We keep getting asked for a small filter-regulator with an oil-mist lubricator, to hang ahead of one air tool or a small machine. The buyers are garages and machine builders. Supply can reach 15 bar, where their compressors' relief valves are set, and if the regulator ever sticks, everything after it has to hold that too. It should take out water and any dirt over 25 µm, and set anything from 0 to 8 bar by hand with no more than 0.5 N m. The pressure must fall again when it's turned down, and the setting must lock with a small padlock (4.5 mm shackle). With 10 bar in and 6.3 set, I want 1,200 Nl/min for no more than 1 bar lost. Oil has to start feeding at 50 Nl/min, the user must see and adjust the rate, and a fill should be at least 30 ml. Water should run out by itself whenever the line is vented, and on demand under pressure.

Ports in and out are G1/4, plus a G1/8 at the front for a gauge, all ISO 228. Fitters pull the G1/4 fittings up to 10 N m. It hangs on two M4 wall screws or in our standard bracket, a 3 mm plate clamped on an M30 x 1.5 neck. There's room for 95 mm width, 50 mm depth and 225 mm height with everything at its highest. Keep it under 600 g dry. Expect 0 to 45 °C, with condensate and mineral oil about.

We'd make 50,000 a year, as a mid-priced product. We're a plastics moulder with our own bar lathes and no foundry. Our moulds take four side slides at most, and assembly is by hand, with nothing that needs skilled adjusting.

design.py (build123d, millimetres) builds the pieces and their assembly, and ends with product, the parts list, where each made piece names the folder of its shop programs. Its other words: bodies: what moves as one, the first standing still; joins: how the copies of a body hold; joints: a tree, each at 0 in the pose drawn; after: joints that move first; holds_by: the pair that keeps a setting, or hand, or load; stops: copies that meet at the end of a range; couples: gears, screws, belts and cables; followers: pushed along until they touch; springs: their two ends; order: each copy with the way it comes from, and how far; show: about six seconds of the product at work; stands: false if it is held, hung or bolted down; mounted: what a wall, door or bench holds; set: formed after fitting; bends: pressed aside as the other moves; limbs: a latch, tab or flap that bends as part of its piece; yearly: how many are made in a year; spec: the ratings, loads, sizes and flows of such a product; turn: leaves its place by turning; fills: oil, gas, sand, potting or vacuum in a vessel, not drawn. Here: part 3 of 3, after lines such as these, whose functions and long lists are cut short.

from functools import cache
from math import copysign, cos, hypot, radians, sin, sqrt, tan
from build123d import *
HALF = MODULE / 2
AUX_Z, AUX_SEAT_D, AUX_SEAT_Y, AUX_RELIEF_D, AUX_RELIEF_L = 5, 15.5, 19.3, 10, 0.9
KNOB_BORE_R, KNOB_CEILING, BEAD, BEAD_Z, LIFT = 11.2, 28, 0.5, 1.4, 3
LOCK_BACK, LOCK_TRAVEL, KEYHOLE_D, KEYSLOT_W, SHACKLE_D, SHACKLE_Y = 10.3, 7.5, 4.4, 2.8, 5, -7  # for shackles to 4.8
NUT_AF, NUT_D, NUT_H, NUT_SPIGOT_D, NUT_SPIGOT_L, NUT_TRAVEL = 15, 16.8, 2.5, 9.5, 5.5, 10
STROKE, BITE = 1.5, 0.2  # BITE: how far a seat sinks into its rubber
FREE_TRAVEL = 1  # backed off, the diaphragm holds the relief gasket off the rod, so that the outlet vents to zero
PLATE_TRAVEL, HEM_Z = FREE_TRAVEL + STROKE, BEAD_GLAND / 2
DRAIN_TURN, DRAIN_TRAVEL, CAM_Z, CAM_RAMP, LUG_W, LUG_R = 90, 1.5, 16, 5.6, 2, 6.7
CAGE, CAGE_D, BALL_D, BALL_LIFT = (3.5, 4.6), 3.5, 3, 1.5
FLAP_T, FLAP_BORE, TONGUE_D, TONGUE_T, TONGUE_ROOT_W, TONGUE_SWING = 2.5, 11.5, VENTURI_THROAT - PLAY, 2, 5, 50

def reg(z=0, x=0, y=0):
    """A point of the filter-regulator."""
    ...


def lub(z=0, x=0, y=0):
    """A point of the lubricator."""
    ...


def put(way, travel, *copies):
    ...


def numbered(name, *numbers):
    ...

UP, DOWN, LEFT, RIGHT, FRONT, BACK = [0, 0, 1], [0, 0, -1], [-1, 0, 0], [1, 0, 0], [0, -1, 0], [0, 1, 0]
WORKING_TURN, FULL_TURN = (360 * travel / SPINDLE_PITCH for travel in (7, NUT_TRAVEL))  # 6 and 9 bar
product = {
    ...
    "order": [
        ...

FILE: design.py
        {"group": "filter bowl", "steps": [{"put": ["Filter bowl-1"]}, put(UP, 90, "Drain spring-1"), put(UP, 105, "@shuttle"), put(DOWN, 20, "Drain knob-1"),
                                           put(UP, 80, "Jacket-1"), put(UP, 10, "Bowl O-ring-1")]},
        put(DOWN, 45, "@filter bowl"),
        {"group": "lubricator", "steps": [
            {"put": ["Lubricator body-1"]}, put(LEFT, 20, "Flap-1"), put(LEFT, 20, "Venturi-1"), put(DOWN, 20, "Suction tube-1"), put(DOWN, 10, "Oil strainer-1"),
            put(UP, 10, "Check ball-1"), put(UP, 10, "Dome O-ring-1"),
            {"group": "insert", "steps": [{"put": ["Needle-1"]}, put(DOWN, 12, "Needle O-ring-1"), put(DOWN, 18, "Drip insert-1"), put(UP, 10, "Top O-ring-1")]},
            {"group": "dome", "steps": [{"put": ["Sight dome-1"]}, put(DOWN, 45, "@insert"), put(UP, 6, "Needle knob-1"), put(DOWN, 25, "Sight tube-1"), put(DOWN, 5, "Disc O-ring-1")]},
            put(UP, 10, "@dome"), put(UP, 45, "Guard flange-1"), put(UP, 15, *numbered("Flange screw", 5, 6, 7, 8)), put(UP, 10, "Top O-ring-2"), put(UP, 10, "Fill plug-1"),
            {"group": "oil bowl", "steps": [{"put": ["Oil bowl-1"]}, put(UP, 80, "Jacket-2"), put(UP, 10, "Bowl O-ring-2")]},
            put(DOWN, 85, "@oil bowl")]},
        {"group": "nipple", "steps": [{"put": ["Nipple-1"]}, put(LEFT, 6, "Port O-ring-2"), put(RIGHT, 6, "Port O-ring-3")]},
        put(RIGHT, 15, "@nipple"), put(RIGHT, 15, "@lubricator"),
        {"group": "inlet", "steps": [{"put": ["Port bushing-1"]}, put(RIGHT, 6, "Port O-ring-1")]},
        {"group": "outlet", "steps": [{"put": ["Port bushing-2"]}, put(LEFT, 6, "Port O-ring-4")]},
        put(LEFT, 15, "@inlet"), put(RIGHT, 15, "@outlet"), put(FRONT, 40, *numbered("Cross screw", *range(1, 9))),
        put(FRONT, 6, "Plug O-ring-1"), put(FRONT, 12, "Port plug-1"), put(BACK, 6, *numbered("Plug O-ring", 2, 3)), put(BACK, 12, *numbered("Port plug", 2, 3)),
    ],
    "show": [
        {"move": {"unlock": LIFT}, "seconds": 0.6},
        {"move": {"set": WORKING_TURN, "diaphragm": PLATE_TRAVEL}, "seconds": 2.4},
        {"move": {"unlock": 0, "diaphragm": FREE_TRAVEL - BITE}, "seconds": 0.6},
        {"move": {"padlock": LOCK_TRAVEL}, "seconds": 0.7},
        {"move": {"oil": 540, "check": BALL_LIFT, "tongue": 40}, "seconds": 1},
        {"move": {"drain.turn": DRAIN_TURN}, "seconds": 1},
    ],
    "stands": False,
    "mounted": ["Regulator body-1", "Lubricator body-1"],
    "fills": [{"in": "Oil bowl-1", "of": "mineral oil", "litres": 0.035}],
    "spec": {
        "size": [84, 44, 198],
        "mates": [["Port bushing-1", "G1/4 port"], ["Port bushing-2", "G1/4 port"], ["Regulator body-1", "G1/8 port", reg(AUX_Z, 0, -AUX_SEAT_Y), FRONT], ["Bell-1", "M30x1.5"]],
        "work": [{"drive": "set", "by": "hand", "out": "nut", "travel": NUT_TRAVEL, "newtons": 340}],
        "loads": [{"in": copy, "bar": 15} for copy in ("Filter bowl-1", "Oil bowl-1", "Sight dome-1")],
        "flows": [{"of": "air", "bar": 15, "in": reg(0, 2 - HALF), "out": lub(0, HALF - 2), "open": {"diaphragm": PLATE_TRAVEL, "tongue": TONGUE_SWING}, "shut": {"diaphragm": 0}, "bore": 4}],
    },
}
